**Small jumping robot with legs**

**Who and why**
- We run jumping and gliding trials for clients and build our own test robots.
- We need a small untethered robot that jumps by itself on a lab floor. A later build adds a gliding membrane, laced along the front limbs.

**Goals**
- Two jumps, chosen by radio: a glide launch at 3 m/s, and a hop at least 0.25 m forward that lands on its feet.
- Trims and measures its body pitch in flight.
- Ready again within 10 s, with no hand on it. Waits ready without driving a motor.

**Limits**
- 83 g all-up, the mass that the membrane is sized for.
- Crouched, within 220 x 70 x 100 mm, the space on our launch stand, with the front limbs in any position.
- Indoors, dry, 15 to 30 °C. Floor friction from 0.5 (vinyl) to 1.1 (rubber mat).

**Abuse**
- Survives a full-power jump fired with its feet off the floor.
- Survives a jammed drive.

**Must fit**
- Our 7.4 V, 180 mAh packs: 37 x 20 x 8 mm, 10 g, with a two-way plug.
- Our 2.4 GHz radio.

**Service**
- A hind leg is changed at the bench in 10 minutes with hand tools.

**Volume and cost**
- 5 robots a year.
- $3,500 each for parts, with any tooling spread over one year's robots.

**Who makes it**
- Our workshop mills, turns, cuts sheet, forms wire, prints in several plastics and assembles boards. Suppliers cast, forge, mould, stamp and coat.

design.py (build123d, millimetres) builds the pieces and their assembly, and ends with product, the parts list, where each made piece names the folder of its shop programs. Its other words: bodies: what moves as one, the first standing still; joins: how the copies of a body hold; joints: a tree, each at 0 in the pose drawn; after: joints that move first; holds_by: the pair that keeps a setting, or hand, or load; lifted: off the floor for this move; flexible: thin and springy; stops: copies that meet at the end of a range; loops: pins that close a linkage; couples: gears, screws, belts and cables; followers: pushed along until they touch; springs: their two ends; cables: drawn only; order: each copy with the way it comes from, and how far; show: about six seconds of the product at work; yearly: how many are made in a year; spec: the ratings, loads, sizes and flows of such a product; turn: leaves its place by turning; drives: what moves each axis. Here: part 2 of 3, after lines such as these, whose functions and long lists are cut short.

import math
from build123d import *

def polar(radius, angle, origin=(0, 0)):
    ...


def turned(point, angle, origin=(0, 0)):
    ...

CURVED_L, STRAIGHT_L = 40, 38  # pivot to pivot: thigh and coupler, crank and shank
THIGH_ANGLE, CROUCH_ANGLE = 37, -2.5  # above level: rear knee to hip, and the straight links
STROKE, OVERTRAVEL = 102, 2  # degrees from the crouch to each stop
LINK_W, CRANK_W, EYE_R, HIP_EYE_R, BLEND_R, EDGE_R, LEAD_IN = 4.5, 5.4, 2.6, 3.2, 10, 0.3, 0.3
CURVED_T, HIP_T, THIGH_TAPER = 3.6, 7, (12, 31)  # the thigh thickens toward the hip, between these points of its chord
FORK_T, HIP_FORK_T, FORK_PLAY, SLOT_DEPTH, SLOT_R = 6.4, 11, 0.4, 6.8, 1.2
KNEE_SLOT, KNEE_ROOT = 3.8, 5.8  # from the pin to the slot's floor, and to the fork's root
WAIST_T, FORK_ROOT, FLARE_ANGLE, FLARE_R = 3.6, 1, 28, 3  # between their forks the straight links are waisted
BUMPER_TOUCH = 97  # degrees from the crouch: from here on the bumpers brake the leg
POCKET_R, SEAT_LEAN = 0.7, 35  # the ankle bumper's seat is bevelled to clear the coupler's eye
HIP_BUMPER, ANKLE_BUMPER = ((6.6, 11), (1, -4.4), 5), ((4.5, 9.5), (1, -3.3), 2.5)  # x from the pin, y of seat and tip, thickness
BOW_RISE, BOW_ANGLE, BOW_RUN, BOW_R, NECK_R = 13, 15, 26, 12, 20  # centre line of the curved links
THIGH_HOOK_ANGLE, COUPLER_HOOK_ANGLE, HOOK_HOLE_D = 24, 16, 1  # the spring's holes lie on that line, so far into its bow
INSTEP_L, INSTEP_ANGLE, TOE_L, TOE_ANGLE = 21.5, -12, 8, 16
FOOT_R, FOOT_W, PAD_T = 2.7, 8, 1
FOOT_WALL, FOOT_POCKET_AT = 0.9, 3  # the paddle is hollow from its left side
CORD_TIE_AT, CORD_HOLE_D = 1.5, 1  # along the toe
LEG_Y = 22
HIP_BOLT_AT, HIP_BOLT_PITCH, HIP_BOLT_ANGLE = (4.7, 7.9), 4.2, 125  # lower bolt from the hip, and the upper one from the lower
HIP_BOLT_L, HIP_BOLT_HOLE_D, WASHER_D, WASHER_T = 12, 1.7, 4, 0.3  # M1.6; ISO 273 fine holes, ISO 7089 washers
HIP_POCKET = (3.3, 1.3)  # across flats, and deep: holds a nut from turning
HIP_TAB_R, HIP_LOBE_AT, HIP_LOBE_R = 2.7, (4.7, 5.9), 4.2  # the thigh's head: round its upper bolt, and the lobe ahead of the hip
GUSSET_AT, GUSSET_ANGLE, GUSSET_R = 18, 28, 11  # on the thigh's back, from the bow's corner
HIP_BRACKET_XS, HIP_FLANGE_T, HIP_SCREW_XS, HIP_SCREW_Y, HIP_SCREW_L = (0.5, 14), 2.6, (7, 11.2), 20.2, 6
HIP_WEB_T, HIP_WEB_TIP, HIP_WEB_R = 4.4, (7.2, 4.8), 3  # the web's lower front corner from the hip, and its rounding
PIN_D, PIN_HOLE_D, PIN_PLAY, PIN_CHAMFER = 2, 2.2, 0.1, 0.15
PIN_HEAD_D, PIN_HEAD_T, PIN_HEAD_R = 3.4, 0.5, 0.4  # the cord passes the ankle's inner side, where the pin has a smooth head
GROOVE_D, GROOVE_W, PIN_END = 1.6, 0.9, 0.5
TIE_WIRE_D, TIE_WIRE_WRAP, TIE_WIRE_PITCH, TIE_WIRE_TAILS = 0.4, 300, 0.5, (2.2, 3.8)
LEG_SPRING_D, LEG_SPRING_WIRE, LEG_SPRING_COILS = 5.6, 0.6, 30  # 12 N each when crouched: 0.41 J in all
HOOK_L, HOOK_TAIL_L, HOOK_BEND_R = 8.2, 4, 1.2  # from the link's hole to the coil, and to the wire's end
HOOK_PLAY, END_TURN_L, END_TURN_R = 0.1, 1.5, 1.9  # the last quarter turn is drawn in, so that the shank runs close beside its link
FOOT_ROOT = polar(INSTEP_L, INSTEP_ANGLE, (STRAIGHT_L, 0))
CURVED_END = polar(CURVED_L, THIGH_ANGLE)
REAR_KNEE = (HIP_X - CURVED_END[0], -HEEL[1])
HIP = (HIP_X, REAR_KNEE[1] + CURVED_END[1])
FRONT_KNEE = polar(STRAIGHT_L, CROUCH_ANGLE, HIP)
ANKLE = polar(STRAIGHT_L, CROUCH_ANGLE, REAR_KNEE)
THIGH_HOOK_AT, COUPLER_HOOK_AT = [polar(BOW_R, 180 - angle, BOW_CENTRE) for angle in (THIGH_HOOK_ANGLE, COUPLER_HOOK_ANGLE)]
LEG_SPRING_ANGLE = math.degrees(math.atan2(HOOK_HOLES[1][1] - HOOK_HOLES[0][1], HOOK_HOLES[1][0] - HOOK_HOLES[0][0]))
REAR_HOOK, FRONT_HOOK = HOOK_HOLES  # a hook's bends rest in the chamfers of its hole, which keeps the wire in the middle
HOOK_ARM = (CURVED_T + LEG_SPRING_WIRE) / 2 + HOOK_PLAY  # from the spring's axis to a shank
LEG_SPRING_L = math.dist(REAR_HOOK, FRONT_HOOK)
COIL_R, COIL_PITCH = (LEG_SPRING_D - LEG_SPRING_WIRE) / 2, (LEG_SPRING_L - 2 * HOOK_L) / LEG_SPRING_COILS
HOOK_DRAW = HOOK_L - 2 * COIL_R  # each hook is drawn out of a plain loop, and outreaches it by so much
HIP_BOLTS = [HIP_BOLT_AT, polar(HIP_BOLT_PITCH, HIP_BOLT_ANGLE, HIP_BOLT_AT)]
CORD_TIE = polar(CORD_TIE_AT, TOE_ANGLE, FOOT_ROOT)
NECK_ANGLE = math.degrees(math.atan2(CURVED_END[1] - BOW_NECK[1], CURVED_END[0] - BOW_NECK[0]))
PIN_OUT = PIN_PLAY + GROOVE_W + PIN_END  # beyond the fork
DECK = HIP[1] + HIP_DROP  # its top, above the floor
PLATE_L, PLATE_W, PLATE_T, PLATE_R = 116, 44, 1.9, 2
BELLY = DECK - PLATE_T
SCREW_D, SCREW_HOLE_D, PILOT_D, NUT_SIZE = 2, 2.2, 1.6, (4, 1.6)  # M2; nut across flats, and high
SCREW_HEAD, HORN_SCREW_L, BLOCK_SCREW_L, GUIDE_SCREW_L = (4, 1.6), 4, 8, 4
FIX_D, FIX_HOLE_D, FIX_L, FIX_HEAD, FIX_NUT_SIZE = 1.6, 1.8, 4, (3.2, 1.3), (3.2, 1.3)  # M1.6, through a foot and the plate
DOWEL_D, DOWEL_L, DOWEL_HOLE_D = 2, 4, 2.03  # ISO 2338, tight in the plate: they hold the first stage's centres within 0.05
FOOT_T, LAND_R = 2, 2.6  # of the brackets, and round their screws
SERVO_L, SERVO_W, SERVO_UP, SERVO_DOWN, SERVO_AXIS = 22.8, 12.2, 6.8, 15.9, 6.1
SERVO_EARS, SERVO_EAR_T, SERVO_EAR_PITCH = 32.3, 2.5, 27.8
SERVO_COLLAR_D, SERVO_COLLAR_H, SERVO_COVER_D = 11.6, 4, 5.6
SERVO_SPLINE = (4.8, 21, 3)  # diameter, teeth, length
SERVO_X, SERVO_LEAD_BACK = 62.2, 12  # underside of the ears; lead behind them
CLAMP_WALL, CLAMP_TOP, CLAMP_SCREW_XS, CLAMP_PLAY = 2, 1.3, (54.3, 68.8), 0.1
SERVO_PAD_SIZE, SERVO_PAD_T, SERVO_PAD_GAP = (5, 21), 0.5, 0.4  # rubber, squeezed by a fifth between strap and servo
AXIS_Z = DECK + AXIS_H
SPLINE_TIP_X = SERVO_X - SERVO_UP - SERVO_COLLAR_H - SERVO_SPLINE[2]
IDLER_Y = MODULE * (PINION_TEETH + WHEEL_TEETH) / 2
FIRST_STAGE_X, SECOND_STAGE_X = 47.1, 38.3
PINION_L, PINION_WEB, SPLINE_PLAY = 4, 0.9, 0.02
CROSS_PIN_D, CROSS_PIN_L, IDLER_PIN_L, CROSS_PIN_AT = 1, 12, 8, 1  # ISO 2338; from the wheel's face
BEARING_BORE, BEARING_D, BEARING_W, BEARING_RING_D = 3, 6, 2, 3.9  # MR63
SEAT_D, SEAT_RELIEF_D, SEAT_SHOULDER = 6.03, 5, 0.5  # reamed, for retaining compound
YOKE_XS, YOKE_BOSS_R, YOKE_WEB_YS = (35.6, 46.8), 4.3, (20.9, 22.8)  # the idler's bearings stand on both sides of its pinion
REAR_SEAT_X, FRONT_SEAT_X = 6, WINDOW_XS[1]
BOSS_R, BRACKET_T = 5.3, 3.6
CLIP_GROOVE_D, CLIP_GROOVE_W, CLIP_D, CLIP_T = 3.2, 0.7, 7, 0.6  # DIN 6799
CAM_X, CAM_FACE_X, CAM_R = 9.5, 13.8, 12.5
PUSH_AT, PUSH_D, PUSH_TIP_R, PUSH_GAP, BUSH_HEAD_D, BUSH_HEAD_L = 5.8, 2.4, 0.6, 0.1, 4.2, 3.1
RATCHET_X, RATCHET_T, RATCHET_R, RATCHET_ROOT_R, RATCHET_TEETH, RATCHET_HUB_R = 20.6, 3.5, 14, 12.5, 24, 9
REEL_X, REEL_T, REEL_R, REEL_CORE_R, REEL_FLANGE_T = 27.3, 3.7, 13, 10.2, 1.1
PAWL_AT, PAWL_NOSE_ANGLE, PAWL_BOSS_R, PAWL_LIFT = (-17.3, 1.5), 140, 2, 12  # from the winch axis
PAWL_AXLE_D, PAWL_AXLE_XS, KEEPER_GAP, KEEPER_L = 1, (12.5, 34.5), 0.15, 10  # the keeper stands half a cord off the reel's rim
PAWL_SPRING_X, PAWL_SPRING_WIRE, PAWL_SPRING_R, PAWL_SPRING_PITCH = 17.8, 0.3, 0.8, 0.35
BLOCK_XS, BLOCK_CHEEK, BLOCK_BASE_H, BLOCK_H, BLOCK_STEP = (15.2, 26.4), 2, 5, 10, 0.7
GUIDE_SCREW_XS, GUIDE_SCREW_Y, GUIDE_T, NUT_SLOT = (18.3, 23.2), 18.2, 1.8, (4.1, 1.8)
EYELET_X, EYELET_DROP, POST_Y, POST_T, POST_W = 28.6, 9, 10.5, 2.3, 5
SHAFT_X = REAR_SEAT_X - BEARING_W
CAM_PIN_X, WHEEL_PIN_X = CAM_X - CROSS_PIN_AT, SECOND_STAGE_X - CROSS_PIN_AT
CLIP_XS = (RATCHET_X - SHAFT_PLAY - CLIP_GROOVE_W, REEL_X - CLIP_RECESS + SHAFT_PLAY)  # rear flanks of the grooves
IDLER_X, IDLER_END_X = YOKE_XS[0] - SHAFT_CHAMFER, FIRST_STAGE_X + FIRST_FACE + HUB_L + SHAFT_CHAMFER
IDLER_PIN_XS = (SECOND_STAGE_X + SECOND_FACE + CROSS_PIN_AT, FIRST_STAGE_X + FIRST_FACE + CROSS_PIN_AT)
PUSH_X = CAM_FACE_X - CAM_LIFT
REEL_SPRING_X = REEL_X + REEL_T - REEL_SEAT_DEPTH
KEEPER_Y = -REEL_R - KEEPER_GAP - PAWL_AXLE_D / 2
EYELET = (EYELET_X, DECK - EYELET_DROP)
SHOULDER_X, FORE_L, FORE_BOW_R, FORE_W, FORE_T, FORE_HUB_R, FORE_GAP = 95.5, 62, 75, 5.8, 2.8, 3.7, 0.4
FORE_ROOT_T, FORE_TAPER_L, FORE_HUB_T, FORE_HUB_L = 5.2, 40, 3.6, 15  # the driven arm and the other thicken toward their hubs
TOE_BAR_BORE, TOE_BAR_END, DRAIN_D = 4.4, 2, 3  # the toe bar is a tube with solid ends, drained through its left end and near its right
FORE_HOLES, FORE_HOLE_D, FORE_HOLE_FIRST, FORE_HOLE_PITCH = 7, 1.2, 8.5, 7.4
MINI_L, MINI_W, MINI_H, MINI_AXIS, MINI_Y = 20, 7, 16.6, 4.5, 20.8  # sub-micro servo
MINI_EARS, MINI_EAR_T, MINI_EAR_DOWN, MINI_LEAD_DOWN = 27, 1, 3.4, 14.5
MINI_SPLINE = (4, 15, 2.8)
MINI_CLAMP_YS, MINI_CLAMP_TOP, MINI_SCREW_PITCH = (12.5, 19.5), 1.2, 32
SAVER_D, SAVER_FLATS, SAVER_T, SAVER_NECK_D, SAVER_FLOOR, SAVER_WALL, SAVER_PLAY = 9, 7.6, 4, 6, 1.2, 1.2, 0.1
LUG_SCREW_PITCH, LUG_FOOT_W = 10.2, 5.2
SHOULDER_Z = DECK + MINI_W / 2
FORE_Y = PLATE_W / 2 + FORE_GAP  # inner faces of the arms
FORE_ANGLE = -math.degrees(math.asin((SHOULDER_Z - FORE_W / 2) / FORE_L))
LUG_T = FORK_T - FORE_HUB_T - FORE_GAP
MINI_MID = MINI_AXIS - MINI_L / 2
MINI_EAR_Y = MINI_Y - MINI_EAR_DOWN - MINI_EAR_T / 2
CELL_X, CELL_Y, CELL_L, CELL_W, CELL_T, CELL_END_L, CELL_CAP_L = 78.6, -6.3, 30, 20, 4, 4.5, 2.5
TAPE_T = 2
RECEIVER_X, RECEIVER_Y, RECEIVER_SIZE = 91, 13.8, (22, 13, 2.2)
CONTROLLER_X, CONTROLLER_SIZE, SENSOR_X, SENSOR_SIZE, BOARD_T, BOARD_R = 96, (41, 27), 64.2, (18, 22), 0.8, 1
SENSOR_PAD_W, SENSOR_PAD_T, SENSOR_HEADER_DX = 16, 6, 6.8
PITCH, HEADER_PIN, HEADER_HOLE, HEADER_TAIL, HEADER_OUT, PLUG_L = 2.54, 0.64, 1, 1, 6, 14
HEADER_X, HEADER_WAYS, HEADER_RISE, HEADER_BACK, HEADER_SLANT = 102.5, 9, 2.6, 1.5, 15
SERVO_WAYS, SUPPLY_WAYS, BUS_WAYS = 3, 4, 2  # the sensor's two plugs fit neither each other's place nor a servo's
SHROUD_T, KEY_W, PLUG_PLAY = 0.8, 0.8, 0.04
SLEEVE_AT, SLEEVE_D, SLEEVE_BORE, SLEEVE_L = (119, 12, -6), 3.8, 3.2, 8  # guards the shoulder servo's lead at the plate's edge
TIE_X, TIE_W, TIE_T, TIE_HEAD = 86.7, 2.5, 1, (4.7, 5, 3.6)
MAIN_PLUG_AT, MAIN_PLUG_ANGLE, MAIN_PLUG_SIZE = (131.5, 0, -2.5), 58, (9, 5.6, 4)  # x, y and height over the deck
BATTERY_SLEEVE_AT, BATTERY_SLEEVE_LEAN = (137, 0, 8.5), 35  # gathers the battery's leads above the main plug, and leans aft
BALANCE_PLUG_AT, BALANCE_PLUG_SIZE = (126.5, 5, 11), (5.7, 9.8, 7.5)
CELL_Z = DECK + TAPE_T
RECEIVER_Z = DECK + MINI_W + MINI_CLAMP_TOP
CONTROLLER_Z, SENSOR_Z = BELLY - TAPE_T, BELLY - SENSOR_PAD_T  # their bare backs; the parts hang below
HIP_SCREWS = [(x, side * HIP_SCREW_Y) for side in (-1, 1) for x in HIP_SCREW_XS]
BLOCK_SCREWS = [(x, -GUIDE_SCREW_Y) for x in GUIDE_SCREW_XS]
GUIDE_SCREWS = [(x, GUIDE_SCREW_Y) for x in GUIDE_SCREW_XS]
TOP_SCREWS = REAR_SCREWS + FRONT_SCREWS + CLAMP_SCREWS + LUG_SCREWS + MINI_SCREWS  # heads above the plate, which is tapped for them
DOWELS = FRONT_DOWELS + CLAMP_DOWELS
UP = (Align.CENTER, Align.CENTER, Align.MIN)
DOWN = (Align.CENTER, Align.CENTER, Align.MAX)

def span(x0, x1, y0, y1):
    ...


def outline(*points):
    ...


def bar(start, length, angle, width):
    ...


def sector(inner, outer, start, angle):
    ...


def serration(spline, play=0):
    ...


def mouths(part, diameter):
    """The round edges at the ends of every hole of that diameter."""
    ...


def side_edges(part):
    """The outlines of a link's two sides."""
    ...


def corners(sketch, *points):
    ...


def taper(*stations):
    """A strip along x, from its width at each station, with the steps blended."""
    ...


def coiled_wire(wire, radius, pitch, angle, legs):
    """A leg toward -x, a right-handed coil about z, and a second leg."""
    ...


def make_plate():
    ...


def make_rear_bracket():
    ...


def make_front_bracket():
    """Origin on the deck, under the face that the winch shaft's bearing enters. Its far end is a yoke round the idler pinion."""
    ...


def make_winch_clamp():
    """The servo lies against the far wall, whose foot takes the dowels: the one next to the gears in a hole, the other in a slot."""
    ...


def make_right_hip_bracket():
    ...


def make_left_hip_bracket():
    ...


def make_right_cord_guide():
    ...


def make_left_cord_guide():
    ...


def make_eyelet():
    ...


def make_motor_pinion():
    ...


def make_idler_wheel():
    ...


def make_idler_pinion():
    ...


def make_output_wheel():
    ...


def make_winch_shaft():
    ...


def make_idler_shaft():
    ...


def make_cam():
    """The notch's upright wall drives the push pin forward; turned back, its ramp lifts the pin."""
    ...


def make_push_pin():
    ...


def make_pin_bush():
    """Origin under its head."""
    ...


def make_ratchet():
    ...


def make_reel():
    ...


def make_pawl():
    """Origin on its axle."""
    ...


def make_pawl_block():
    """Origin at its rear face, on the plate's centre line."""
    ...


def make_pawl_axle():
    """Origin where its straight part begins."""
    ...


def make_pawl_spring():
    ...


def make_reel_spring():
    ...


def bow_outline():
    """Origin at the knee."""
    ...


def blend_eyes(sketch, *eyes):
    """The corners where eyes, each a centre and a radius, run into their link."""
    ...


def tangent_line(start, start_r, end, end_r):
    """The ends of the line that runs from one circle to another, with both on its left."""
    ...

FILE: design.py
def hip_head():
    """The thigh's gusset and head, with the origin on the hip. The crank's fork meets the lobe's chin just past the crouch."""
    upper, start = HIP_BOLTS[1], turned((GUSSET_AT, LINK_W / 2), BOW_ANGLE, (-CURVED_END[0], BOW_RISE - CURVED_END[1]))
    nape = polar(HIP_TAB_R, 180, upper)
    throat = (nape[0], start[1] + (nape[0] - start[0]) * math.tan(math.radians(GUSSET_ANGLE)))
    eye, chin = tangent_line((0, 0), HIP_EYE_R, HIP_LOBE_AT, HIP_LOBE_R)
    brow, crown = tangent_line(HIP_LOBE_AT, HIP_LOBE_R, upper, HIP_TAB_R)
    with BuildSketch() as head:
        with BuildLine():
            Polyline(nape, throat, start, polar(-LINK_W, NECK_ANGLE), eye, chin)
            RadiusArc(chin, brow, -HIP_LOBE_R)
            Line(brow, crown)
            RadiusArc(crown, nape, -HIP_TAB_R)
        make_face()
        fillet(corners(head, throat), GUSSET_R)
    return head.sketch


def curved_link(thigh):
    """Origin at its knee. Under its far end it sinks into a bumper at the end of the stroke."""
    eyes = (((0, 0), EYE_R), (CURVED_END, HIP_EYE_R if thigh else EYE_R))
    with BuildPart() as link:
        with BuildSketch() as side:
            add(bow_outline())
            for at, radius in eyes:
                with Locations(at):
                    Circle(radius)
            if thigh:
                with Locations(CURVED_END):
                    add(hip_head())
            fillet(blend_eyes(side, *eyes), BLEND_R)
        extrude(amount=(HIP_T if thigh else CURVED_T) / 2, both=True)
        if thigh:
            with BuildSketch(Plane.XZ.rotated((0, 0, THIGH_ANGLE))):
                add(taper(*zip((-LINK_W, *THIGH_TAPER, 2 * CURVED_L), (CURVED_T, CURVED_T, HIP_T, HIP_T))))
            extrude(amount=CURVED_L, both=True, mode=Mode.INTERSECT)
        fillet(side_edges(link), EDGE_R)
        with Locations((0, 0), CURVED_END):
            Hole(PIN_HOLE_D / 2)
        with Locations(THIGH_HOOK_AT if thigh else COUPLER_HOOK_AT):
            Hole(HOOK_HOLE_D / 2)
        if thigh:
            with Locations(*[turned(at, 0, CURVED_END) for at in HIP_BOLTS]):
                Hole(HIP_BOLT_HOLE_D / 2)
        chamfer(mouths(link, PIN_HOLE_D) + mouths(link, HOOK_HOLE_D) + mouths(link, HIP_BOLT_HOLE_D), LEAD_IN)
    return link.part


def make_thigh():
    return curved_link(True)


def make_coupler():
    return curved_link(False)


ANKLE_END = Location((STRAIGHT_L, 0), 180)  # on the shank: x back along it, and y toward its bumper's seat


def fork_slot(tongue, bumper=None, lean=0):
    """Origin on the pin, x along the link. A bumper's seat ties the cheeks together."""
    width, near, seat = tongue + FORK_PLAY, KNEE_SLOT, 0
    with BuildPart() as slot:
        if bumper:
            (near, far), (seat, _), _ = bumper
            extrude(span(0, far + POCKET_R, -LINK_W, seat), amount=width / 2, both=True)
            fillet(slot.edges(), POCKET_R)
        with BuildSketch(Plane.XZ.offset(-seat)):
            with Locations(((near - SLOT_DEPTH) / 2, 0)):
                RectangleRounded(near + SLOT_DEPTH, width, SLOT_R)
        extrude(amount=2 * LINK_W, dir=polar(1, 90 - lean), both=True)
    return slot.part


def flare(x, fork, way):
    """From a fork's root at x down to the waist: two stations of the link's thickness."""
    return [(x, fork), (x + way * (fork - WAIST_T) / 2 / math.tan(math.radians(FLARE_ANGLE)), WAIST_T)][::way]


def forked_link(shank):
    eyes = (((0, 0), EYE_R if shank else HIP_EYE_R), ((STRAIGHT_L, 0), EYE_R))
    fork, seat = SLOT_DEPTH + FORK_ROOT, (ANKLE_BUMPER if shank else HIP_BUMPER)[0][1] + POCKET_R + FORK_ROOT
    if shank:
        plan = [(-LINK_W, FORK_T), *flare(KNEE_ROOT, FORK_T, 1), *flare(STRAIGHT_L - seat, FORK_T, -1), *flare(STRAIGHT_L + fork, FORK_T, 1), (2 * STRAIGHT_L, WAIST_T)]
    else:
        plan = [(-LINK_W, HIP_FORK_T), *flare(seat, HIP_FORK_T, 1), *flare(STRAIGHT_L - KNEE_ROOT, FORK_T, -1), (2 * STRAIGHT_L, FORK_T)]
    with BuildPart() as link:
        with BuildSketch() as side:
            if shank:
                add(span(0, STRAIGHT_L, -LINK_W / 2, LINK_W / 2))
                add(bar((STRAIGHT_L, 0), INSTEP_L, INSTEP_ANGLE, LINK_W))
            else:
                add(taper((0, CRANK_W), (seat, CRANK_W), (2 * seat, LINK_W), (STRAIGHT_L, LINK_W)))
            for at, radius in eyes:
                with Locations(at):
                    Circle(radius)
            fillet(blend_eyes(side, *eyes), BLEND_R)
        extrude(amount=HIP_FORK_T, both=True)
        with BuildSketch(Plane.XZ):
            add(taper(*plan))
        extrude(amount=STRAIGHT_L, both=True, mode=Mode.INTERSECT)
        fillet(side_edges(link), EDGE_R)
        with Locations((0, 0), (STRAIGHT_L, 0)):
            Hole(PIN_HOLE_D / 2)
        chamfer(mouths(link, PIN_HOLE_D), LEAD_IN)
        add(fork_slot(CURVED_T) if shank else fork_slot(HIP_T, HIP_BUMPER), mode=Mode.SUBTRACT)
        with Locations(ANKLE_END):
            add(fork_slot(CURVED_T, ANKLE_BUMPER, SEAT_LEAN) if shank else fork_slot(CURVED_T), mode=Mode.SUBTRACT)
        if not shank:
            with BuildSketch():  # the face that stops on the thigh's lobe
                add(hip_head(), rotation=-CROUCH_ANGLE - OVERTRAVEL)
            extrude(amount=(HIP_T + FORK_PLAY) / 2, both=True, mode=Mode.SUBTRACT)
    return link.part


def bumper_block(xs, ys, thickness):
    """Rubber of 70 Shore A. The curved link meets its slanted corner first, and rolls on over its tip."""
    wedge, (near, far), (seat, tip) = math.radians(180 + CROUCH_ANGLE - BUMPER_TOUCH - NECK_ANGLE), xs, ys
    face = LINK_W / 2 / math.cos(wedge) - near * math.tan(wedge)
    with BuildPart() as block:
        with BuildSketch():
            add(outline((near, seat), (near, face), (near + (face - tip) / math.tan(wedge), tip), (far, tip), (far, seat)))
        extrude(amount=thickness / 2, both=True)
    return block.part


def make_bumper():
    return bumper_block(*HIP_BUMPER)


def make_ankle_bumper():
    return bumper_block(*ANKLE_BUMPER)


def toe_outline(radius):
    with BuildSketch() as toe:
        add(span(0, TOE_L, -radius, radius))
        with Locations((TOE_L, 0)):
            Circle(radius)
    return toe.sketch


def make_crank():
    return forked_link(False)


def make_shank():
    with BuildPart() as shank:
        add(forked_link(True))
        with BuildSketch():
            with Locations(Location(FOOT_ROOT, TOE_ANGLE)):
                add(toe_outline(FOOT_R))
        extrude(amount=FOOT_W / 2, both=True)
        with BuildSketch(Plane.XY.offset(-FOOT_W / 2)):
            add(bar(polar(FOOT_POCKET_AT + FOOT_R - FOOT_WALL, TOE_ANGLE, FOOT_ROOT), TOE_L - FOOT_POCKET_AT - FOOT_R + FOOT_WALL, TOE_ANGLE, 2 * (FOOT_R - FOOT_WALL)))
        extrude(amount=FOOT_W - FOOT_WALL, mode=Mode.SUBTRACT)
        with Locations(CORD_TIE):
            Hole(CORD_HOLE_D / 2)
    return shank.part


def make_foot_pad():
    with BuildPart() as pad:
        with BuildSketch():
            add(toe_outline(FOOT_R + PAD_T))
            add(toe_outline(FOOT_R), mode=Mode.SUBTRACT)
        extrude(amount=FOOT_W / 2, both=True)
    return pad.part


def fork_pin(fork, headed=False):
    """Origin in the fork's middle. It is grooved for a wire at each end, or has a head at the lower one."""
    seat, end = fork / 2 + PIN_PLAY, fork / 2 + PIN_OUT
    with BuildPart() as pin:
        with Locations((0, 0, end)):
            Cylinder(PIN_D / 2, end + (seat if headed else end), align=DOWN)
        chamfer(pin.edges().filter_by(GeomType.CIRCLE).sort_by(Axis.Z)[headed:], PIN_CHAMFER)
        with BuildSketch(Plane.XZ):
            for side in (1,) if headed else (-1, 1):
                add(span(GROOVE_D / 2, PIN_D, side * seat, side * (seat + GROOVE_W)))
        revolve(axis=Axis.Z, mode=Mode.SUBTRACT)
        if headed:
            with Locations((0, 0, -seat)):
                Cylinder(PIN_HEAD_D / 2, PIN_HEAD_T, align=DOWN)
            fillet(pin.edges().group_by(Axis.Z)[0], PIN_HEAD_R)
    return pin.part


def make_pivot_pin():
    return fork_pin(FORK_T)


def make_hip_pin():
    return fork_pin(HIP_FORK_T)


def make_ankle_pin():
    return fork_pin(FORK_T, headed=True)


def make_pin_wire():
    return coiled_wire(TIE_WIRE_D, (GROOVE_D + TIE_WIRE_D) / 2, TIE_WIRE_PITCH, TIE_WIRE_WRAP, TIE_WIRE_TAILS)


def make_leg_spring():
    """Stretched along z. Each long shank runs beside its link, turns through the hole and comes back on the other side."""
    lead = 90  # the coil ends so far short of the hooks' plane
    with BuildPart() as spring:
        with BuildLine(mode=Mode.PRIVATE):
            helix = Helix(COIL_PITCH, COIL_PITCH * (LEG_SPRING_COILS - lead / 180), COIL_R, center=(0, 0, HOOK_L - HOOK_DRAW + COIL_PITCH * lead / 360))
        coil = helix.rotate(Axis.Z, lead)
        with BuildSketch(Plane(coil @ 0, z_dir=coil % 0)):
            Circle(LEG_SPRING_WIRE / 2)
        sweep(path=coil, is_frenet=True)
        for end, way in ((0, -1), (1, 1)):
            start, heading, tip = coil @ end, (coil % end) * way, end * LEG_SPRING_L - HOOK_DRAW
            root = (HOOK_ARM, 0, start.Z + way * COIL_PITCH * lead / 360)
            with BuildLine() as hook:
                FilletPolyline(start, start + heading * END_TURN_L, root, (HOOK_ARM, 0, tip), (-HOOK_ARM, 0, tip), (-HOOK_ARM, 0, tip - way * HOOK_TAIL_L),
                               radius=[END_TURN_R, HOOK_BEND_R, HOOK_BEND_R, HOOK_BEND_R])
            with BuildSketch(Plane(start, z_dir=heading)):
                Circle(LEG_SPRING_WIRE / 2)
            sweep(path=hook.wire())
    return spring.part


# ---------------------------------------------------------------- forelimbs


def saver_outline(play=0):
    with BuildSketch() as sketch:
        Circle(SAVER_D / 2 + play)
        Rectangle(2 * SAVER_D, SAVER_FLATS + 2 * play, mode=Mode.INTERSECT)
    return sketch.sketch


def make_forelimbs():
    """Both arms and the bar that joins their toes. Origin on the shoulder axis, x toward the toes, +z the right side."""
    half = math.degrees(math.asin(FORE_L / 2 / FORE_BOW_R))
    centre, side, root, hub = polar(FORE_BOW_R, 90 - half), FORE_Y + FORE_T, FORE_Y + FORE_ROOT_T, FORE_Y + FORE_HUB_T
    holes = [polar(FORE_BOW_R, 270 - half + math.degrees((FORE_HOLE_FIRST + k * FORE_HOLE_PITCH) / FORE_BOW_R), centre) for k in range(FORE_HOLES)]
    with BuildPart() as limbs:
        with BuildSketch(Plane.XY.offset(FORE_Y), Plane.XY.offset(-FORE_Y - FORE_ROOT_T)) as arm:
            with Locations(centre):
                add(sector(FORE_BOW_R - FORE_W / 2, FORE_BOW_R + FORE_W / 2, 270 - half, 2 * half))
            Circle(FORE_HUB_R)
            fillet(blend_eyes(arm, ((0, 0), FORE_HUB_R)), BLEND_R)
            with Locations(*holes):  # for lacing a wing, which this version doesn't carry
                Circle(FORE_HOLE_D / 2, mode=Mode.SUBTRACT)
        extrude(amount=FORE_ROOT_T)
        with BuildSketch(Plane.XZ):
            add(outline((-FORE_W, -root), (FORE_HUB_R, -root), (FORE_TAPER_L, -side), (2 * FORE_L, -side),
                        (2 * FORE_L, side), (FORE_HUB_L, side), (FORE_HUB_R, hub), (-FORE_W, hub)))
        extrude(amount=FORE_L, both=True, mode=Mode.INTERSECT)
        with Locations((FORE_L, 0)):
            Cylinder(FORE_W / 2, 2 * side)
            Cylinder(TOE_BAR_BORE / 2, 2 * (FORE_Y - TOE_BAR_END), mode=Mode.SUBTRACT)
            Cylinder(DRAIN_D / 2, side, align=DOWN, mode=Mode.SUBTRACT)
        with Locations(Plane((FORE_L, 0, FORE_Y - TOE_BAR_END - DRAIN_D), z_dir=(0, -1, 0))):
            Cylinder(DRAIN_D / 2, FORE_W, align=UP, mode=Mode.SUBTRACT)
        with Locations((0, 0, -FORE_Y)):  # a cup on the servo saver's flats, open for the horn screw
            Cylinder(SAVER_D / 2 + SAVER_PLAY + SAVER_WALL, FORE_ROOT_T, align=DOWN)
            Cylinder(SCREW_HOLE_D, FORE_ROOT_T, align=DOWN, mode=Mode.SUBTRACT)
        with BuildSketch(Plane.XY.offset(-FORE_Y)):
            add(saver_outline(SAVER_PLAY))
        extrude(amount=-SAVER_T, mode=Mode.SUBTRACT)
        Hole(PIN_HOLE_D / 2)
        chamfer(mouths(limbs, PIN_HOLE_D).sort_by(Axis.Z)[-1], LEAD_IN)
    return limbs.part


def make_shoulder_bracket():
    """Origin under the shoulder axis, at the plate's edge."""
    with BuildPart() as bracket:
        with BuildSketch() as foot:
            with Locations((0, LUG_FOOT_W / 2)):
                RectangleRounded(LUG_SCREW_PITCH + 4.6, LUG_FOOT_W, 1.5)
                with GridLocations(LUG_SCREW_PITCH, 0, 2, 1):
                    Circle(FIX_HOLE_D / 2, mode=Mode.SUBTRACT)
        extrude(amount=FOOT_T)
        with BuildSketch(Plane.XZ):
            add(span(-EYE_R, EYE_R, 0, MINI_W / 2))
            with Locations((0, MINI_W / 2)):
                Circle(EYE_R)
                Circle(PIN_HOLE_D / 2, mode=Mode.SUBTRACT)
        extrude(amount=-LUG_T)
        chamfer(mouths(bracket, PIN_HOLE_D).sort_by(Axis.Y)[0], LEAD_IN)
        with Locations((0, LUG_FOOT_W, 0)):  # keeps the screw heads off the battery
            Box(LUG_SCREW_PITCH + 4.6, 0.8, 2 * FOOT_T, align=(Align.CENTER, Align.MAX, Align.MIN))
    return bracket.part


def make_shoulder_clamp():
    with BuildPart() as clamp:
        with BuildSketch(Plane.XZ.offset(-MINI_CLAMP_YS[1])) as side:
            Rectangle(MINI_L + 2 * (CLAMP_PLAY + CLAMP_TOP), MINI_W + MINI_CLAMP_TOP, align=(Align.CENTER, Align.MIN))
            fillet(side.vertices().group_by(Axis.Y)[-1], 1)
            Rectangle(MINI_SCREW_PITCH + 2 * LAND_R - 1, FOOT_T, align=(Align.CENTER, Align.MIN))
            Rectangle(MINI_L + 2 * CLAMP_PLAY, MINI_W, align=(Align.CENTER, Align.MIN), mode=Mode.SUBTRACT)
        extrude(amount=MINI_CLAMP_YS[1] - MINI_CLAMP_YS[0])
        with Locations((0, MINI_EAR_Y, 0)):
            Box(MINI_EARS + 1, MINI_EAR_T + 2 * CLAMP_PLAY, MINI_W, align=UP, mode=Mode.SUBTRACT)
        with Locations(*[(side * MINI_SCREW_PITCH / 2, MINI_EAR_Y) for side in (-1, 1)]):
            Hole(FIX_HOLE_D / 2)
    return clamp.part

# ---------------------------------------------------------------- boards and pads


def header_holes(x, ways):
    return [(x, (k - (ways - 1) / 2) * PITCH) for k in range(ways)]


CONTROLLER_HOLES = [hole for row in (0, 1) for hole in header_holes(HEADER_X - CONTROLLER_X - row * PITCH, HEADER_WAYS)]
SUPPLY_HOLES, BUS_HOLES = header_holes(SENSOR_HEADER_DX, SUPPLY_WAYS), header_holes(-SENSOR_HEADER_DX, BUS_WAYS)


def sheet_piece(size, thickness, holes=()):
    with BuildPart() as piece:
        with BuildSketch():
            RectangleRounded(*size, BOARD_R)
            if holes:
                with Locations(*holes):
                    Circle(HEADER_HOLE / 2, mode=Mode.SUBTRACT)
        extrude(amount=thickness)
    return piece.part


TAPE_SIZE = (CELL_L + CELL_END_L, CELL_W)


def make_controller_board():
    return sheet_piece(CONTROLLER_SIZE, BOARD_T, CONTROLLER_HOLES)


def make_sensor_board():
    return sheet_piece(SENSOR_SIZE, BOARD_T, SUPPLY_HOLES + BUS_HOLES)


def make_foam_tape():
    return sheet_piece(TAPE_SIZE, TAPE_T)


def make_sensor_pad():
    return sheet_piece((SENSOR_SIZE[0], SENSOR_PAD_W), SENSOR_PAD_T)


def make_servo_pad():
    return sheet_piece(SERVO_PAD_SIZE, SERVO_PAD_T)


# ---------------------------------------------------------------- bought parts


def make_winch_servo_case():
    middle = SERVO_AXIS - SERVO_L / 2
    with BuildPart() as case:
        with Locations((middle, 0, -SERVO_DOWN)):
            Box(SERVO_L, SERVO_W, SERVO_UP + SERVO_DOWN, align=UP)
        fillet(case.edges().filter_by(Axis.Z), 0.6)
        with BuildSketch(Plane.XY.offset(SERVO_EAR_T + 1), Plane.XY.offset(4 - SERVO_DOWN)):  # seams of lid and floor
            with Locations((middle, 0)):
                Rectangle(SERVO_L + 1, SERVO_W + 1)
                Rectangle(SERVO_L - 0.5, SERVO_W - 0.5, mode=Mode.SUBTRACT)
        extrude(amount=0.25, mode=Mode.SUBTRACT)
        with BuildSketch():
            with Locations((middle, 0)):
                RectangleRounded(SERVO_EARS, SERVO_W, 1)
                with GridLocations(SERVO_EAR_PITCH, 0, 2, 1):
                    Circle(SCREW_D / 2, mode=Mode.SUBTRACT)
        extrude(amount=SERVO_EAR_T)
        with BuildSketch(Plane.XY.offset(SERVO_UP)):
            Circle(SERVO_COLLAR_D / 2)
            with Locations((-SERVO_COLLAR_D / 2 - 0.8, 0)):
                Circle(SERVO_COVER_D / 2)
        extrude(amount=SERVO_COLLAR_H)
        with Locations((0, 0, SERVO_UP + SERVO_COLLAR_H)):
            Hole(SERVO_SPLINE[0] / 2 + 0.1, 2)
    return case.part


def servo_output(spline):
    with BuildPart() as output:
        extrude(serration(spline), amount=spline[2])
        Cylinder(spline[0] / 2, 2, align=DOWN)
        with Locations((0, 0, spline[2])):
            Hole(SCREW_D / 2, 4)
    return output.part


def make_winch_servo_output():
    return servo_output(SERVO_SPLINE)


def make_shoulder_servo_case():
    with BuildPart() as case:
        with Locations((MINI_MID, 0, 0)):
            Box(MINI_L, MINI_W, MINI_H, align=DOWN)
        fillet(case.edges().filter_by(Axis.Z), 0.6)
        with BuildSketch(Plane.XY.offset(-MINI_EAR_DOWN)):
            with Locations((MINI_MID, 0)):
                RectangleRounded(MINI_EARS, MINI_W, 1)
                with GridLocations((MINI_EARS + MINI_L) / 2, 0, 2, 1):
                    Circle(PILOT_D / 2, mode=Mode.SUBTRACT)
        extrude(amount=-MINI_EAR_T)
        Cylinder(MINI_SPLINE[0] / 2 + 0.1, 2, align=DOWN, mode=Mode.SUBTRACT)
    return case.part


def make_shoulder_servo_output():
    return servo_output(MINI_SPLINE)


def make_servo_saver():
    """Origin on the servo's top. Its C-spring lets the rim turn on the splined hub in a hard landing, and centres it again."""
    with BuildPart() as saver:
        with BuildSketch(Plane.XY.offset(FORE_Y - MINI_Y)):
            add(saver_outline())
        extrude(amount=SAVER_T)
        with Locations((0, 0, FORE_GAP)):
            Cylinder(SAVER_NECK_D / 2, SAVER_T, align=UP)
        extrude(serration(MINI_SPLINE, SPLINE_PLAY), amount=MINI_SPLINE[2], mode=Mode.SUBTRACT)
        with Locations((0, 0, MINI_SPLINE[2] + SAVER_FLOOR)):
            Cylinder(SCREW_HOLE_D, SAVER_T, align=UP, mode=Mode.SUBTRACT)
            Hole(SCREW_HOLE_D / 2)
    return saver.part


def make_bearing_inner():
    with BuildPart() as ring:
        Cylinder(BEARING_RING_D / 2, BEARING_W, align=UP)
        Hole(BEARING_BORE / 2)
    return ring.part


def make_bearing_outer():
    with BuildPart() as ring:
        Cylinder(BEARING_D / 2, BEARING_W, align=UP)
        Hole(BEARING_RING_D / 2 + 0.02)
        with Locations((0, 0, 0), (0, 0, BEARING_W)):
            Cylinder(SEAT_RELIEF_D / 2, 0.4, mode=Mode.SUBTRACT)
    return ring.part


def make_screw(diameter, length, head):
    with BuildPart() as screw:
        Cylinder(head[0] / 2, head[1], align=UP)
        fillet(screw.edges().group_by(Axis.Z)[-1], 0.45 * diameter)
        Cylinder(diameter / 2, length, align=DOWN)
        chamfer(screw.edges().group_by(Axis.Z)[0], 0.2)
        with Locations((0, 0, head[1])):
            Box(diameter, 0.4, 0.45 * diameter, align=DOWN, mode=Mode.SUBTRACT)
            Box(0.4, diameter, 0.45 * diameter, align=DOWN, mode=Mode.SUBTRACT)
    return screw.part


def make_washer():
    with BuildPart() as washer:
        Cylinder(WASHER_D / 2, WASHER_T, align=UP)
        Hole(HIP_BOLT_HOLE_D / 2)
    return washer.part


def make_nut(diameter, size):
    with BuildPart() as nut:
        with BuildSketch():
            RegularPolygon(size[0] / 2, 6, major_radius=False)
            Circle(diameter / 2, mode=Mode.SUBTRACT)
        extrude(amount=size[1])
    return nut.part


def make_e_clip():
    with BuildPart() as clip:
        with BuildSketch():
            Circle(CLIP_D / 2)
            Circle(CLIP_GROOVE_D / 2, mode=Mode.SUBTRACT)
            Rectangle(CLIP_D, 0.85 * CLIP_GROOVE_D, align=(Align.MIN, Align.CENTER), mode=Mode.SUBTRACT)
        extrude(amount=CLIP_T)
    return clip.part


def make_dowel(diameter, length):
    with BuildPart() as pin:
        Cylinder(diameter / 2, length, align=UP)
        chamfer(pin.edges().filter_by(GeomType.CIRCLE), diameter / 10)
    return pin.part


def make_battery_cells():
    with BuildPart() as cells:
        with BuildSketch(Plane.YZ):
            with Locations((0, CELL_T / 2), (0, 1.5 * CELL_T)):
                RectangleRounded(CELL_W, CELL_T, 1.3)
        extrude(amount=CELL_L)
    return cells.part


def make_battery_end():
    with BuildPart() as end:
        with BuildSketch(Plane.YZ.offset(CELL_L)):
            with Locations((0, CELL_T / 2), (0, 1.5 * CELL_T)):
                RectangleRounded(CELL_W - 0.4, CELL_T, 1.3)
        extrude(amount=CELL_END_L)
    return end.part


def make_battery_cap():
    with BuildPart() as cap:
        with BuildSketch(Plane.YZ.offset(CELL_L + CELL_END_L)):
            with Locations((0, CELL_T)):
                RectangleRounded(CELL_W - 0.8, 2 * CELL_T - 0.4, 1.8)
        extrude(amount=CELL_CAP_L)
        fillet(cap.edges().group_by(Axis.X)[-1], 1.2)
    return cap.part


def make_lead_sleeve():
    with BuildPart() as sleeve:
        Cylinder(SLEEVE_D / 2, SLEEVE_L, align=UP)
        Hole(SLEEVE_BORE / 2)
    return sleeve.part


def make_receiver():
    with BuildPart() as receiver:
        Box(*RECEIVER_SIZE, align=UP)
        fillet(receiver.edges().filter_by(Axis.X), 1)
    return receiver.part


def make_receiver_lamp():
    with BuildPart() as lamp:
        with Locations((RECEIVER_SIZE[0] / 2 - 2, 2.2 - RECEIVER_SIZE[1] / 2, RECEIVER_SIZE[2])):
            Box(2.8, 2, 0.7, align=UP)
    return lamp.part


def make_cable_tie():
    """Drawn tight round battery, receiver, shoulder servo, plate and controller; origin on the deck."""
    board, cell = CONTROLLER_SIZE[1] / 2, (CELL_Y - CELL_W / 2, TAPE_T + 2 * CELL_T)
    top, under = RECEIVER_Z + RECEIVER_SIZE[2] - DECK, CONTROLLER_Z - BOARD_T - DECK
    loop = [(-MINI_Y, 0), (-MINI_Y, -PLATE_T), (-board, under), (board, under), (MINI_Y, -PLATE_T), (MINI_Y, MINI_W),
            (RECEIVER_Y + RECEIVER_SIZE[1] / 2, top), (RECEIVER_Y - RECEIVER_SIZE[1] / 2, top), cell]
    lean = math.degrees(math.atan2(cell[1], cell[0] + MINI_Y))
    with BuildPart() as tie:
        with BuildSketch(Plane.YZ):
            add(outline(*loop))
            offset(amount=TIE_T)
            add(outline(*loop), mode=Mode.SUBTRACT)
        extrude(amount=TIE_W / 2, both=True)
        with BuildSketch(Plane.YZ):
            with Locations(Location(turned((-TIE_HEAD[1] / 2, TIE_HEAD[2] / 2), lean, cell), lean)):
                RectangleRounded(TIE_HEAD[1], TIE_HEAD[2], 0.6)
        extrude(amount=TIE_HEAD[0] / 2, both=True)
    return tie.part


def plug_section(ways, rows, play):
    """Ways along y. The ribs at the end ways let it into its own shroud only, and one way round."""
    with BuildSketch() as section:
        Rectangle(rows * PITCH - play, ways * PITCH - play)
        with Locations((-rows * PITCH / 2, 0)):
            with GridLocations(0, (ways - 1) * PITCH, 1, 2):
                Rectangle(SHROUD_T - play, KEY_W - play)
    return section.sketch


def shroud(ways, rows=1):
    """Origin on the floor that the plug stops on; open toward +z."""
    with BuildPart() as body:
        with Locations((0, 0, -PITCH)):
            Box(rows * PITCH + 2 * SHROUD_T, ways * PITCH + 2 * SHROUD_T, PITCH + HEADER_OUT, align=UP)
        extrude(plug_section(ways, rows, 0), amount=HEADER_OUT, mode=Mode.SUBTRACT)
    return body.part


def upright_header(ways):
    with BuildPart() as header:
        with Locations((0, 0, PITCH)):
            add(shroud(ways))
        with Locations(*[(x, y, -HEADER_TAIL) for x, y in header_holes(0, ways)]):
            Box(HEADER_PIN, HEADER_PIN, HEADER_TAIL + PITCH + HEADER_OUT, align=UP)
    return header.part


def make_sensor_header():
    return upright_header(SUPPLY_WAYS)


def make_bus_header():
    return upright_header(BUS_WAYS)


def header_point(along, tier):
    """In the main header's side view, z away from the board: a point on the line of a row of pins."""
    return turned((along, tier * PITCH), HEADER_SLANT, (0, HEADER_RISE))


def make_main_header():  # sold at a right angle; its tails are bent to the slant all at once in a jig
    reach, (x, z), (along, away) = HEADER_BACK + PITCH + HEADER_OUT, header_point(HEADER_BACK + PITCH, 0.5), polar(1, HEADER_SLANT)
    with BuildPart() as header:
        with Locations(Plane((x, 0, z), x_dir=(away, 0, -along), z_dir=(along, 0, away))):
            add(shroud(HEADER_WAYS, 2))
        with BuildSketch(*[Plane.XZ.offset(y) for _, y in header_holes(0, HEADER_WAYS)]):
            for tier in (0, 1):
                tip = header_point(reach, tier)
                run = (tip[0] + tier * PITCH) / math.cos(math.radians(HEADER_SLANT))
                knee = polar(-run, HEADER_SLANT, tip)
                add(span(knee[0] - HEADER_PIN / 2, knee[0] + HEADER_PIN / 2, -HEADER_TAIL, knee[1] + 0.2))
                with Locations(Location(knee, HEADER_SLANT)):
                    Rectangle(run, HEADER_PIN, align=(Align.MIN, Align.CENTER))
        extrude(amount=HEADER_PIN / 2, both=True)
    return header.part


def latch_windows(ways, rows):
    with BuildPart() as windows:
        with Locations((0, 0, HEADER_OUT + 0.5)):
            with GridLocations(rows * PITCH, PITCH, 2, ways):
                Box(0.6, 1.4, 3.5, align=UP)
    return windows.part


def keyed_plug(ways, rows=1):
    """It mates toward -z."""
    with BuildPart() as plug:
        Box(rows * PITCH - PLUG_PLAY, ways * PITCH - PLUG_PLAY, PLUG_L, align=UP)
        extrude(plug_section(ways, rows, PLUG_PLAY), amount=HEADER_OUT)
        add(latch_windows(ways, rows), mode=Mode.SUBTRACT)
        with GridLocations(PITCH, PITCH, rows, ways):
            Box(HEADER_PIN - 0.02, HEADER_PIN - 0.02, HEADER_OUT + 0.5, align=UP, mode=Mode.SUBTRACT)
    return plug.part


def make_plug():
    return keyed_plug(SERVO_WAYS)


def make_harness_plug():
    return keyed_plug(HEADER_WAYS, 2)


def make_supply_plug():
    return keyed_plug(SUPPLY_WAYS)


def make_bus_plug():
    return keyed_plug(BUS_WAYS)


def make_pin_plug():
    with BuildPart() as plug:
        Box(PITCH, SERVO_WAYS * PITCH, PLUG_L, align=UP)
        add(latch_windows(SERVO_WAYS, 1), mode=Mode.SUBTRACT)
        add(shroud(SERVO_WAYS), rotation=(180, 0, 0))
        with Locations(*header_holes(0, SERVO_WAYS)):
            Box(HEADER_PIN, HEADER_PIN, HEADER_OUT, align=DOWN)
    return plug.part


def make_main_plug():
    length, wide, high = MAIN_PLUG_SIZE
    with BuildPart() as plug:
        Box(length, wide, high, align=(Align.MIN, Align.CENTER, Align.CENTER))
        Box(length, wide + 1.2, high + 1.2, align=(Align.MAX, Align.CENTER, Align.CENTER))
        fillet(plug.edges().filter_by(Axis.X), 0.9)
    return plug.part


def make_balance_plug():
    with BuildPart() as plug:
        Box(*BALANCE_PLUG_SIZE, align=UP)
        with Locations(*[(x, y, BALANCE_PLUG_SIZE[2]) for x, y in header_holes(0, 3)]):
            Box(1.6, 1.4, 4, align=DOWN, mode=Mode.SUBTRACT)
        with Locations(*[(BALANCE_PLUG_SIZE[0] / 2, side * PITCH, 1) for side in (-1, 1)]):
            Box(1.2, 0.8, BALANCE_PLUG_SIZE[2] - 1, align=UP)  # key ribs
    return plug.part


# ---------------------------------------------------------------- places


def on_axis(x, y=0, z=0):
    """z along the winch axis, toward the nose; y up."""
    return Location(Plane((x, y, AXIS_Z + z), x_dir=(0, 1, 0), z_dir=(1, 0, 0)))


def in_side_view(point, y, angle=0):
    """x at that angle above level; z toward the right side."""
    x, z = polar(1, angle)
    return Location(Plane((point[0], y, point[1]), x_dir=(x, 0, z), z_dir=(0, -1, 0)))


def hanging(x, y, z):
    return Location((x, y, z), (180, 0, 0))


def pin_wire_place(point, y, angle):
    """In the groove whose middle is at y."""
    return in_side_view(point, y + TIE_WIRE_PITCH * TIE_WIRE_WRAP / 720, angle)


def header_line(along, tier, y):
    x, z = header_point(along, tier)
    return (HEADER_X + x, y, CONTROLLER_Z - BOARD_T - z)


SLANT = (math.cos(math.radians(HEADER_SLANT)), 0, -math.sin(math.radians(HEADER_SLANT)))


def plug_place(along, tier, y, way=1):
    return Location(Plane(header_line(along, tier, y), x_dir=(-SLANT[2], 0, SLANT[0]), z_dir=Vector(SLANT) * way))


SIDES = (-LEG_Y, LEG_Y)  # right leg, left leg
KNEES, HIP_WIRE_WAY, ANKLE_WIRE_WAY = ((FRONT_KNEE, 200), (REAR_KNEE, 215)), 10, 170  # with the way that their wires point
GROOVE_Y, HIP_GROOVE_Y = [fork / 2 + PIN_PLAY + GROOVE_W / 2 for fork in (FORK_T, HIP_FORK_T)]
SHOULDER = (SHOULDER_X, SHOULDER_Z)
SHOULDER_PIN_Y = FORK_T / 2 - FORE_Y - FORE_HUB_T
BEARING_PLACES = [on_axis(SHAFT_X), on_axis(FRONT_SEAT_X), on_axis(YOKE_XS[0], IDLER_Y), on_axis(YOKE_XS[1] - BEARING_W, IDLER_Y)]
MINI_PLACE = Location(Plane((SHOULDER_X, MINI_Y, SHOULDER_Z), x_dir=(1, 0, 0), z_dir=(0, 1, 0)))
SAVER_PLACE = MINI_PLACE * Rot(0, 0, -FORE_ANGLE)
PLUG_START, COUPLING_AT, COUPLING_Y = HEADER_BACK + PITCH, 7.5, -6.5
WINCH_TIER, SHOULDER_TIER = 2.9, 4.8  # the couplings in the servos' leads are stacked under the harness plug
COUPLINGS = ((WINCH_TIER, 1), (SHOULDER_TIER, -1))  # one servo's lead ends in sockets, the other's in pins: neither fits the other's supply
SUPPLY_X, BUS_X = SENSOR_X + SENSOR_HEADER_DX, SENSOR_X - SENSOR_HEADER_DX
CLAMP_X, CLAMP_Y = SERVO_X - SERVO_EAR_T / 2, SERVO_AXIS - SERVO_L / 2

if __name__ == "__main__":
    plate_screw, small_nut, washer = make_screw(FIX_D, FIX_L, FIX_HEAD), make_nut(FIX_D, FIX_NUT_SIZE), make_washer()
    horn_screw, block_screw, bolt = make_screw(SCREW_D, HORN_SCREW_L, SCREW_HEAD), make_screw(SCREW_D, BLOCK_SCREW_L, SCREW_HEAD), make_screw(FIX_D, HIP_BOLT_L, FIX_HEAD)
    thigh, crank, coupler, shank, foot_pad = make_thigh(), make_crank(), make_coupler(), make_shank(), make_foot_pad()
    pivot_pin, pin_wire, leg_spring, eyelet = make_pivot_pin(), make_pin_wire(), make_leg_spring(), make_eyelet()
    inner, outer, nut, e_clip = make_bearing_inner(), make_bearing_outer(), make_nut(SCREW_D, NUT_SIZE), make_e_clip()
    cross_pin, idler_pin, dowel = make_dowel(CROSS_PIN_D, CROSS_PIN_L), make_dowel(CROSS_PIN_D, IDLER_PIN_L), make_dowel(DOWEL_D, DOWEL_L)
    guide_screw, hip_screw, foam_tape = make_screw(SCREW_D, GUIDE_SCREW_L, SCREW_HEAD), make_screw(FIX_D, HIP_SCREW_L, FIX_HEAD), make_foam_tape()
    hip_pin, ankle_pin, bumper, ankle_bumper = make_hip_pin(), make_ankle_pin(), make_bumper(), make_ankle_bumper()
    plug, pin_plug = make_plug(), make_pin_plug()
    hip_bolts = [in_side_view(turned(at, 0, HIP), side * LEG_Y, HIP_BOLT_ANGLE - 90) * Rot(90 + 90 * side, 0, 0) for side in (-1, 1) for at in HIP_BOLTS]

    assembly = Compound(children=[
        Location((0, 0, DECK)) * make_plate(),  # Plate-1
        Location((REAR_SEAT_X - BRACKET_T / 2, 0, DECK)) * make_rear_bracket(),  # Rear bracket-1
        Location((FRONT_SEAT_X, 0, DECK)) * make_front_bracket(),  # Front bracket-1
        Location((SERVO_X, 0, DECK)) * make_winch_clamp(),  # Winch clamp-1
        Location((CLAMP_X, CLAMP_Y, DECK + SERVO_W + SERVO_PAD_GAP - SERVO_PAD_T)) * make_servo_pad(),  # Servo pad-1
        *[Location((x, y, BELLY)) * dowel for x, y in DOWELS],  # Dowel
        on_axis(SERVO_X) * Rot(180, 0, 0) * make_winch_servo_case(),  # Winch servo case-1
        on_axis(SPLINE_TIP_X + SERVO_SPLINE[2]) * Rot(180, 0, 0) * make_winch_servo_output(),  # Winch servo output-1
        on_axis(FIRST_STAGE_X) * make_motor_pinion(),  # Motor pinion-1
        on_axis(IDLER_X, IDLER_Y) * make_idler_shaft(),  # Idler shaft-1
        on_axis(FIRST_STAGE_X, IDLER_Y) * make_idler_wheel(),  # Idler wheel-1
        on_axis(SECOND_STAGE_X, IDLER_Y) * make_idler_pinion(),  # Idler pinion-1
        on_axis(SHAFT_X) * make_winch_shaft(),  # Winch shaft-1
        on_axis(SECOND_STAGE_X) * make_output_wheel(),  # Output wheel-1
        on_axis(CAM_X) * make_cam(),  # Cam-1
        on_axis(PUSH_X, 0, PUSH_AT) * make_push_pin(),  # Push pin-1
        on_axis(RATCHET_X) * make_ratchet(),  # Ratchet-1
        on_axis(RATCHET_X, 0, PUSH_AT) * make_pin_bush(),  # Pin bush-1
        on_axis(REEL_X) * make_reel(),  # Reel-1
        on_axis(REEL_SPRING_X) * make_reel_spring(),  # Reel spring-1
        *[place * inner for place in BEARING_PLACES],  # Bearing inner ring
        *[place * outer for place in BEARING_PLACES],  # Bearing outer ring
        *[on_axis(x + (CLIP_GROOVE_W - CLIP_T) / 2) * e_clip for x in CLIP_XS],  # E-clip
        *[Location((x, 0, AXIS_Z - CROSS_PIN_L / 2)) * cross_pin for x in (CAM_PIN_X, WHEEL_PIN_X)],  # Cross pin
        *[Location((x, IDLER_Y, AXIS_Z - IDLER_PIN_L / 2)) * idler_pin for x in IDLER_PIN_XS],  # Idler pin
        Location((BLOCK_XS[0], 0, DECK)) * make_pawl_block(),  # Pawl block-1
        on_axis(RATCHET_X, *PAWL_AT) * make_pawl(),  # Pawl-1
        on_axis(PAWL_AXLE_XS[0], *PAWL_AT) * make_pawl_axle(),  # Pawl axle-1
        on_axis(PAWL_SPRING_X, *PAWL_AT) * make_pawl_spring(),  # Pawl spring-1
        on_axis(BLOCK_XS[1] - BLOCK_CHEEK, KEEPER_Y) * make_dowel(PAWL_AXLE_D, KEEPER_L),  # Cord keeper-1
        Location((EYELET_X, 0, BELLY)) * make_right_cord_guide(),  # Right cord guide-1
        Location((EYELET_X, 0, BELLY)) * make_left_cord_guide(),  # Left cord guide-1
        *[in_side_view(EYELET, side * POST_Y) * Rot(90 + 90 * side, 0, 0) * eyelet for side in (-1, 1)],  # Eyelet
        Location((HIP[0], 0, HIP[1])) * make_right_hip_bracket(),  # Right hip bracket-1
        Location((HIP[0], 0, HIP[1])) * make_left_hip_bracket(),  # Left hip bracket-1
        *[in_side_view(REAR_KNEE, y) * thigh for y in SIDES],  # Thigh
        *[in_side_view(HIP, y, CROUCH_ANGLE) * crank for y in SIDES],  # Crank
        *[in_side_view(FRONT_KNEE, y, 180) * coupler for y in SIDES],  # Coupler
        *[in_side_view(REAR_KNEE, y, CROUCH_ANGLE) * shank for y in SIDES],  # Shank
        *[in_side_view(REAR_KNEE, y, CROUCH_ANGLE) * Location(FOOT_ROOT, TOE_ANGLE) * foot_pad for y in SIDES],  # Foot pad
        *[in_side_view(HIP, y, CROUCH_ANGLE) * bumper for y in SIDES],  # Bumper
        *[in_side_view(REAR_KNEE, y, CROUCH_ANGLE) * ANKLE_END * ankle_bumper for y in SIDES],  # Ankle bumper
        *[in_side_view(REAR_HOOK, side * LEG_Y, LEG_SPRING_ANGLE) * Rot(0, 90, 0) * Location((0, 0, HOOK_DRAW), 90 - 90 * side) * leg_spring for side in (-1, 1)],  # Leg spring
        *[in_side_view(point, y) * pivot_pin for y in SIDES for point, _ in KNEES],  # Pivot pin
        in_side_view(SHOULDER, SHOULDER_PIN_Y) * pivot_pin,  # Pivot pin-5
        *[in_side_view(HIP, y) * hip_pin for y in SIDES],  # Hip pin
        *[in_side_view(ANKLE, side * LEG_Y) * Rot(90 + 90 * side, 0, 0) * ankle_pin for side in (-1, 1)],  # Ankle pin
        *[pin_wire_place(point, y + end * GROOVE_Y, way) * pin_wire for y in SIDES for point, way in KNEES for end in (-1, 1)],  # Pin wire
        *[pin_wire_place(SHOULDER, SHOULDER_PIN_Y + end * GROOVE_Y, 120) * pin_wire for end in (-1, 1)],  # Pin wire
        *[pin_wire_place(HIP, y + end * HIP_GROOVE_Y, HIP_WIRE_WAY) * pin_wire for y in SIDES for end in (-1, 1)],  # Pin wire
        *[pin_wire_place(ANKLE, side * (LEG_Y + GROOVE_Y), ANKLE_WIRE_WAY) * pin_wire for side in (-1, 1)],  # Pin wire
        *[pin_wire_place(EYELET, side * (POST_Y + POST_T + PIN_PLAY + GROOVE_W / 2), 220) * pin_wire for side in (-1, 1)],  # Pin wire
        *[place * Pos(0, 0, HIP_T / 2 + WASHER_T) * bolt for place in hip_bolts],  # Hip bolt
        *[place * Pos(0, 0, HIP_T / 2) * washer for place in hip_bolts],  # Hip washer
        *[place * Pos(0, 0, HIP_POCKET[1] - HIP_T / 2 - HIP_WEB_T - FIX_NUT_SIZE[1]) * small_nut for place in hip_bolts],  # Hip nut
        in_side_view(SHOULDER, 0, FORE_ANGLE) * make_forelimbs(),  # Forelimbs-1
        Location((SHOULDER_X, -PLATE_W / 2, DECK)) * make_shoulder_bracket(),  # Shoulder bracket-1
        Location((SHOULDER_X + MINI_MID, 0, DECK)) * make_shoulder_clamp(),  # Shoulder clamp-1
        MINI_PLACE * make_shoulder_servo_case(),  # Shoulder servo case-1
        SAVER_PLACE * make_shoulder_servo_output(),  # Shoulder servo output-1
        SAVER_PLACE * make_servo_saver(),  # Servo saver-1
        *[Location((x, y, DECK + FOOT_T)) * plate_screw for x, y in TOP_SCREWS],  # Plate screw
        *[hanging(x, y, BELLY - HIP_FLANGE_T) * hip_screw for x, y in HIP_SCREWS],  # Bracket screw
        *[Location((x, y, DECK), (0, 0, 30)) * small_nut for x, y in HIP_SCREWS],  # Plate nut
        on_axis(SPLINE_TIP_X - PINION_WEB) * Rot(180, 0, 0) * horn_screw,  # Horn screw-1
        MINI_PLACE * Pos(0, 0, MINI_SPLINE[2] + SAVER_FLOOR) * horn_screw,  # Horn screw-2
        *[hanging(x, y, BELLY - GUIDE_T) * block_screw for x, y in BLOCK_SCREWS],  # Block screw
        *[Location((x, y, DECK + FOOT_T), (0, 0, 30)) * nut for x, y in BLOCK_SCREWS],  # Block nut
        *[hanging(x, y, BELLY - GUIDE_T) * guide_screw for x, y in GUIDE_SCREWS],  # Guide screw
        Location((CELL_X + TAPE_SIZE[0] / 2, CELL_Y, DECK)) * foam_tape,  # Foam tape-1
        hanging(CONTROLLER_X, 0, BELLY) * foam_tape,  # Foam tape-2
        hanging(SENSOR_X, 0, BELLY) * make_sensor_pad(),  # Sensor pad-1
        hanging(CONTROLLER_X, 0, CONTROLLER_Z) * make_controller_board(),  # Controller board-1
        hanging(SENSOR_X, 0, SENSOR_Z) * make_sensor_board(),  # Sensor board-1
        hanging(HEADER_X, 0, CONTROLLER_Z - BOARD_T) * make_main_header(),  # Main header-1
        hanging(SUPPLY_X, 0, SENSOR_Z - BOARD_T) * make_sensor_header(),  # Sensor header-1
        hanging(BUS_X, 0, SENSOR_Z - BOARD_T) * make_bus_header(),  # Bus header-1
        plug_place(PLUG_START, 0.5, 0) * make_harness_plug(),  # Harness plug-1
        hanging(SUPPLY_X, 0, SENSOR_Z - BOARD_T - PITCH) * make_supply_plug(),  # Supply plug-1
        hanging(BUS_X, 0, SENSOR_Z - BOARD_T - PITCH) * make_bus_plug(),  # Bus plug-1
        *[plug_place(COUPLING_AT, tier, COUPLING_Y, -way) * plug for tier, way in COUPLINGS],  # Plug
        *[plug_place(COUPLING_AT, tier, COUPLING_Y, way) * pin_plug for tier, way in COUPLINGS],  # Pin plug
        Pos(0, 0, DECK) * Location(SLEEVE_AT) * make_lead_sleeve(),  # Lead sleeve-1
        Location((CELL_X, CELL_Y, CELL_Z)) * make_battery_cells(),  # Battery cells-1

        Location((CELL_X, CELL_Y, CELL_Z)) * make_battery_end(),  # Battery end-1
        Location((CELL_X, CELL_Y, CELL_Z)) * make_battery_cap(),  # Battery cap-1
        Pos(0, 0, DECK) * Location(MAIN_PLUG_AT, (0, -MAIN_PLUG_ANGLE, 0)) * make_main_plug(),  # Main plug-1
        Pos(0, 0, DECK) * Location(BATTERY_SLEEVE_AT, (0, -BATTERY_SLEEVE_LEAN, 0)) * make_lead_sleeve(),  # Battery sleeve-1
        Pos(0, 0, DECK) * Location(BALANCE_PLUG_AT) * make_balance_plug(),  # Balance plug-1
        Location((RECEIVER_X, RECEIVER_Y, RECEIVER_Z)) * make_receiver(),  # Receiver-1
        Location((RECEIVER_X, RECEIVER_Y, RECEIVER_Z)) * make_receiver_lamp(),  # Receiver lamp-1
        Location((TIE_X, 0, DECK)) * make_cable_tie(),  # Cable tie-1
    ])


# ---------------------------------------------------------------- product


def copies(name, first, last=None):
    return [f"{name}-{k}" for k in range(first, (last or first) + 1)]


def made(name, material, finish, **more):
    return {name: {"folder": name.lower().replace(" ", "_"), "material": material, "finish": finish, **more}}


def connector(name, kind, grams):
    return {name: {"bought": f"{kind}, keyed, 2.54 mm, 3 A", "material": "PA6", "finish": "black plastic", "grams": grams}}


def at_side(point, y):
    return [point[0], y, point[1]]


def at_winch(x, point=(0, 0)):
    return [x, point[0], AXIS_Z + point[1]]


def put(names, way=None, travel=0):
    step = {"put": names if isinstance(names, list) else [names]}
    return {**step, "from": way, "travel": travel} if way else step


def tied(names):
    return [{"put": [name], "in_place": "tied"} for name in names]


def screwed(first, last):
    return put(copies("Plate screw", first, last), ABOVE, 25)


def bearing(k):
    return [f"Bearing outer ring-{k}", f"Bearing inner ring-{k}"]
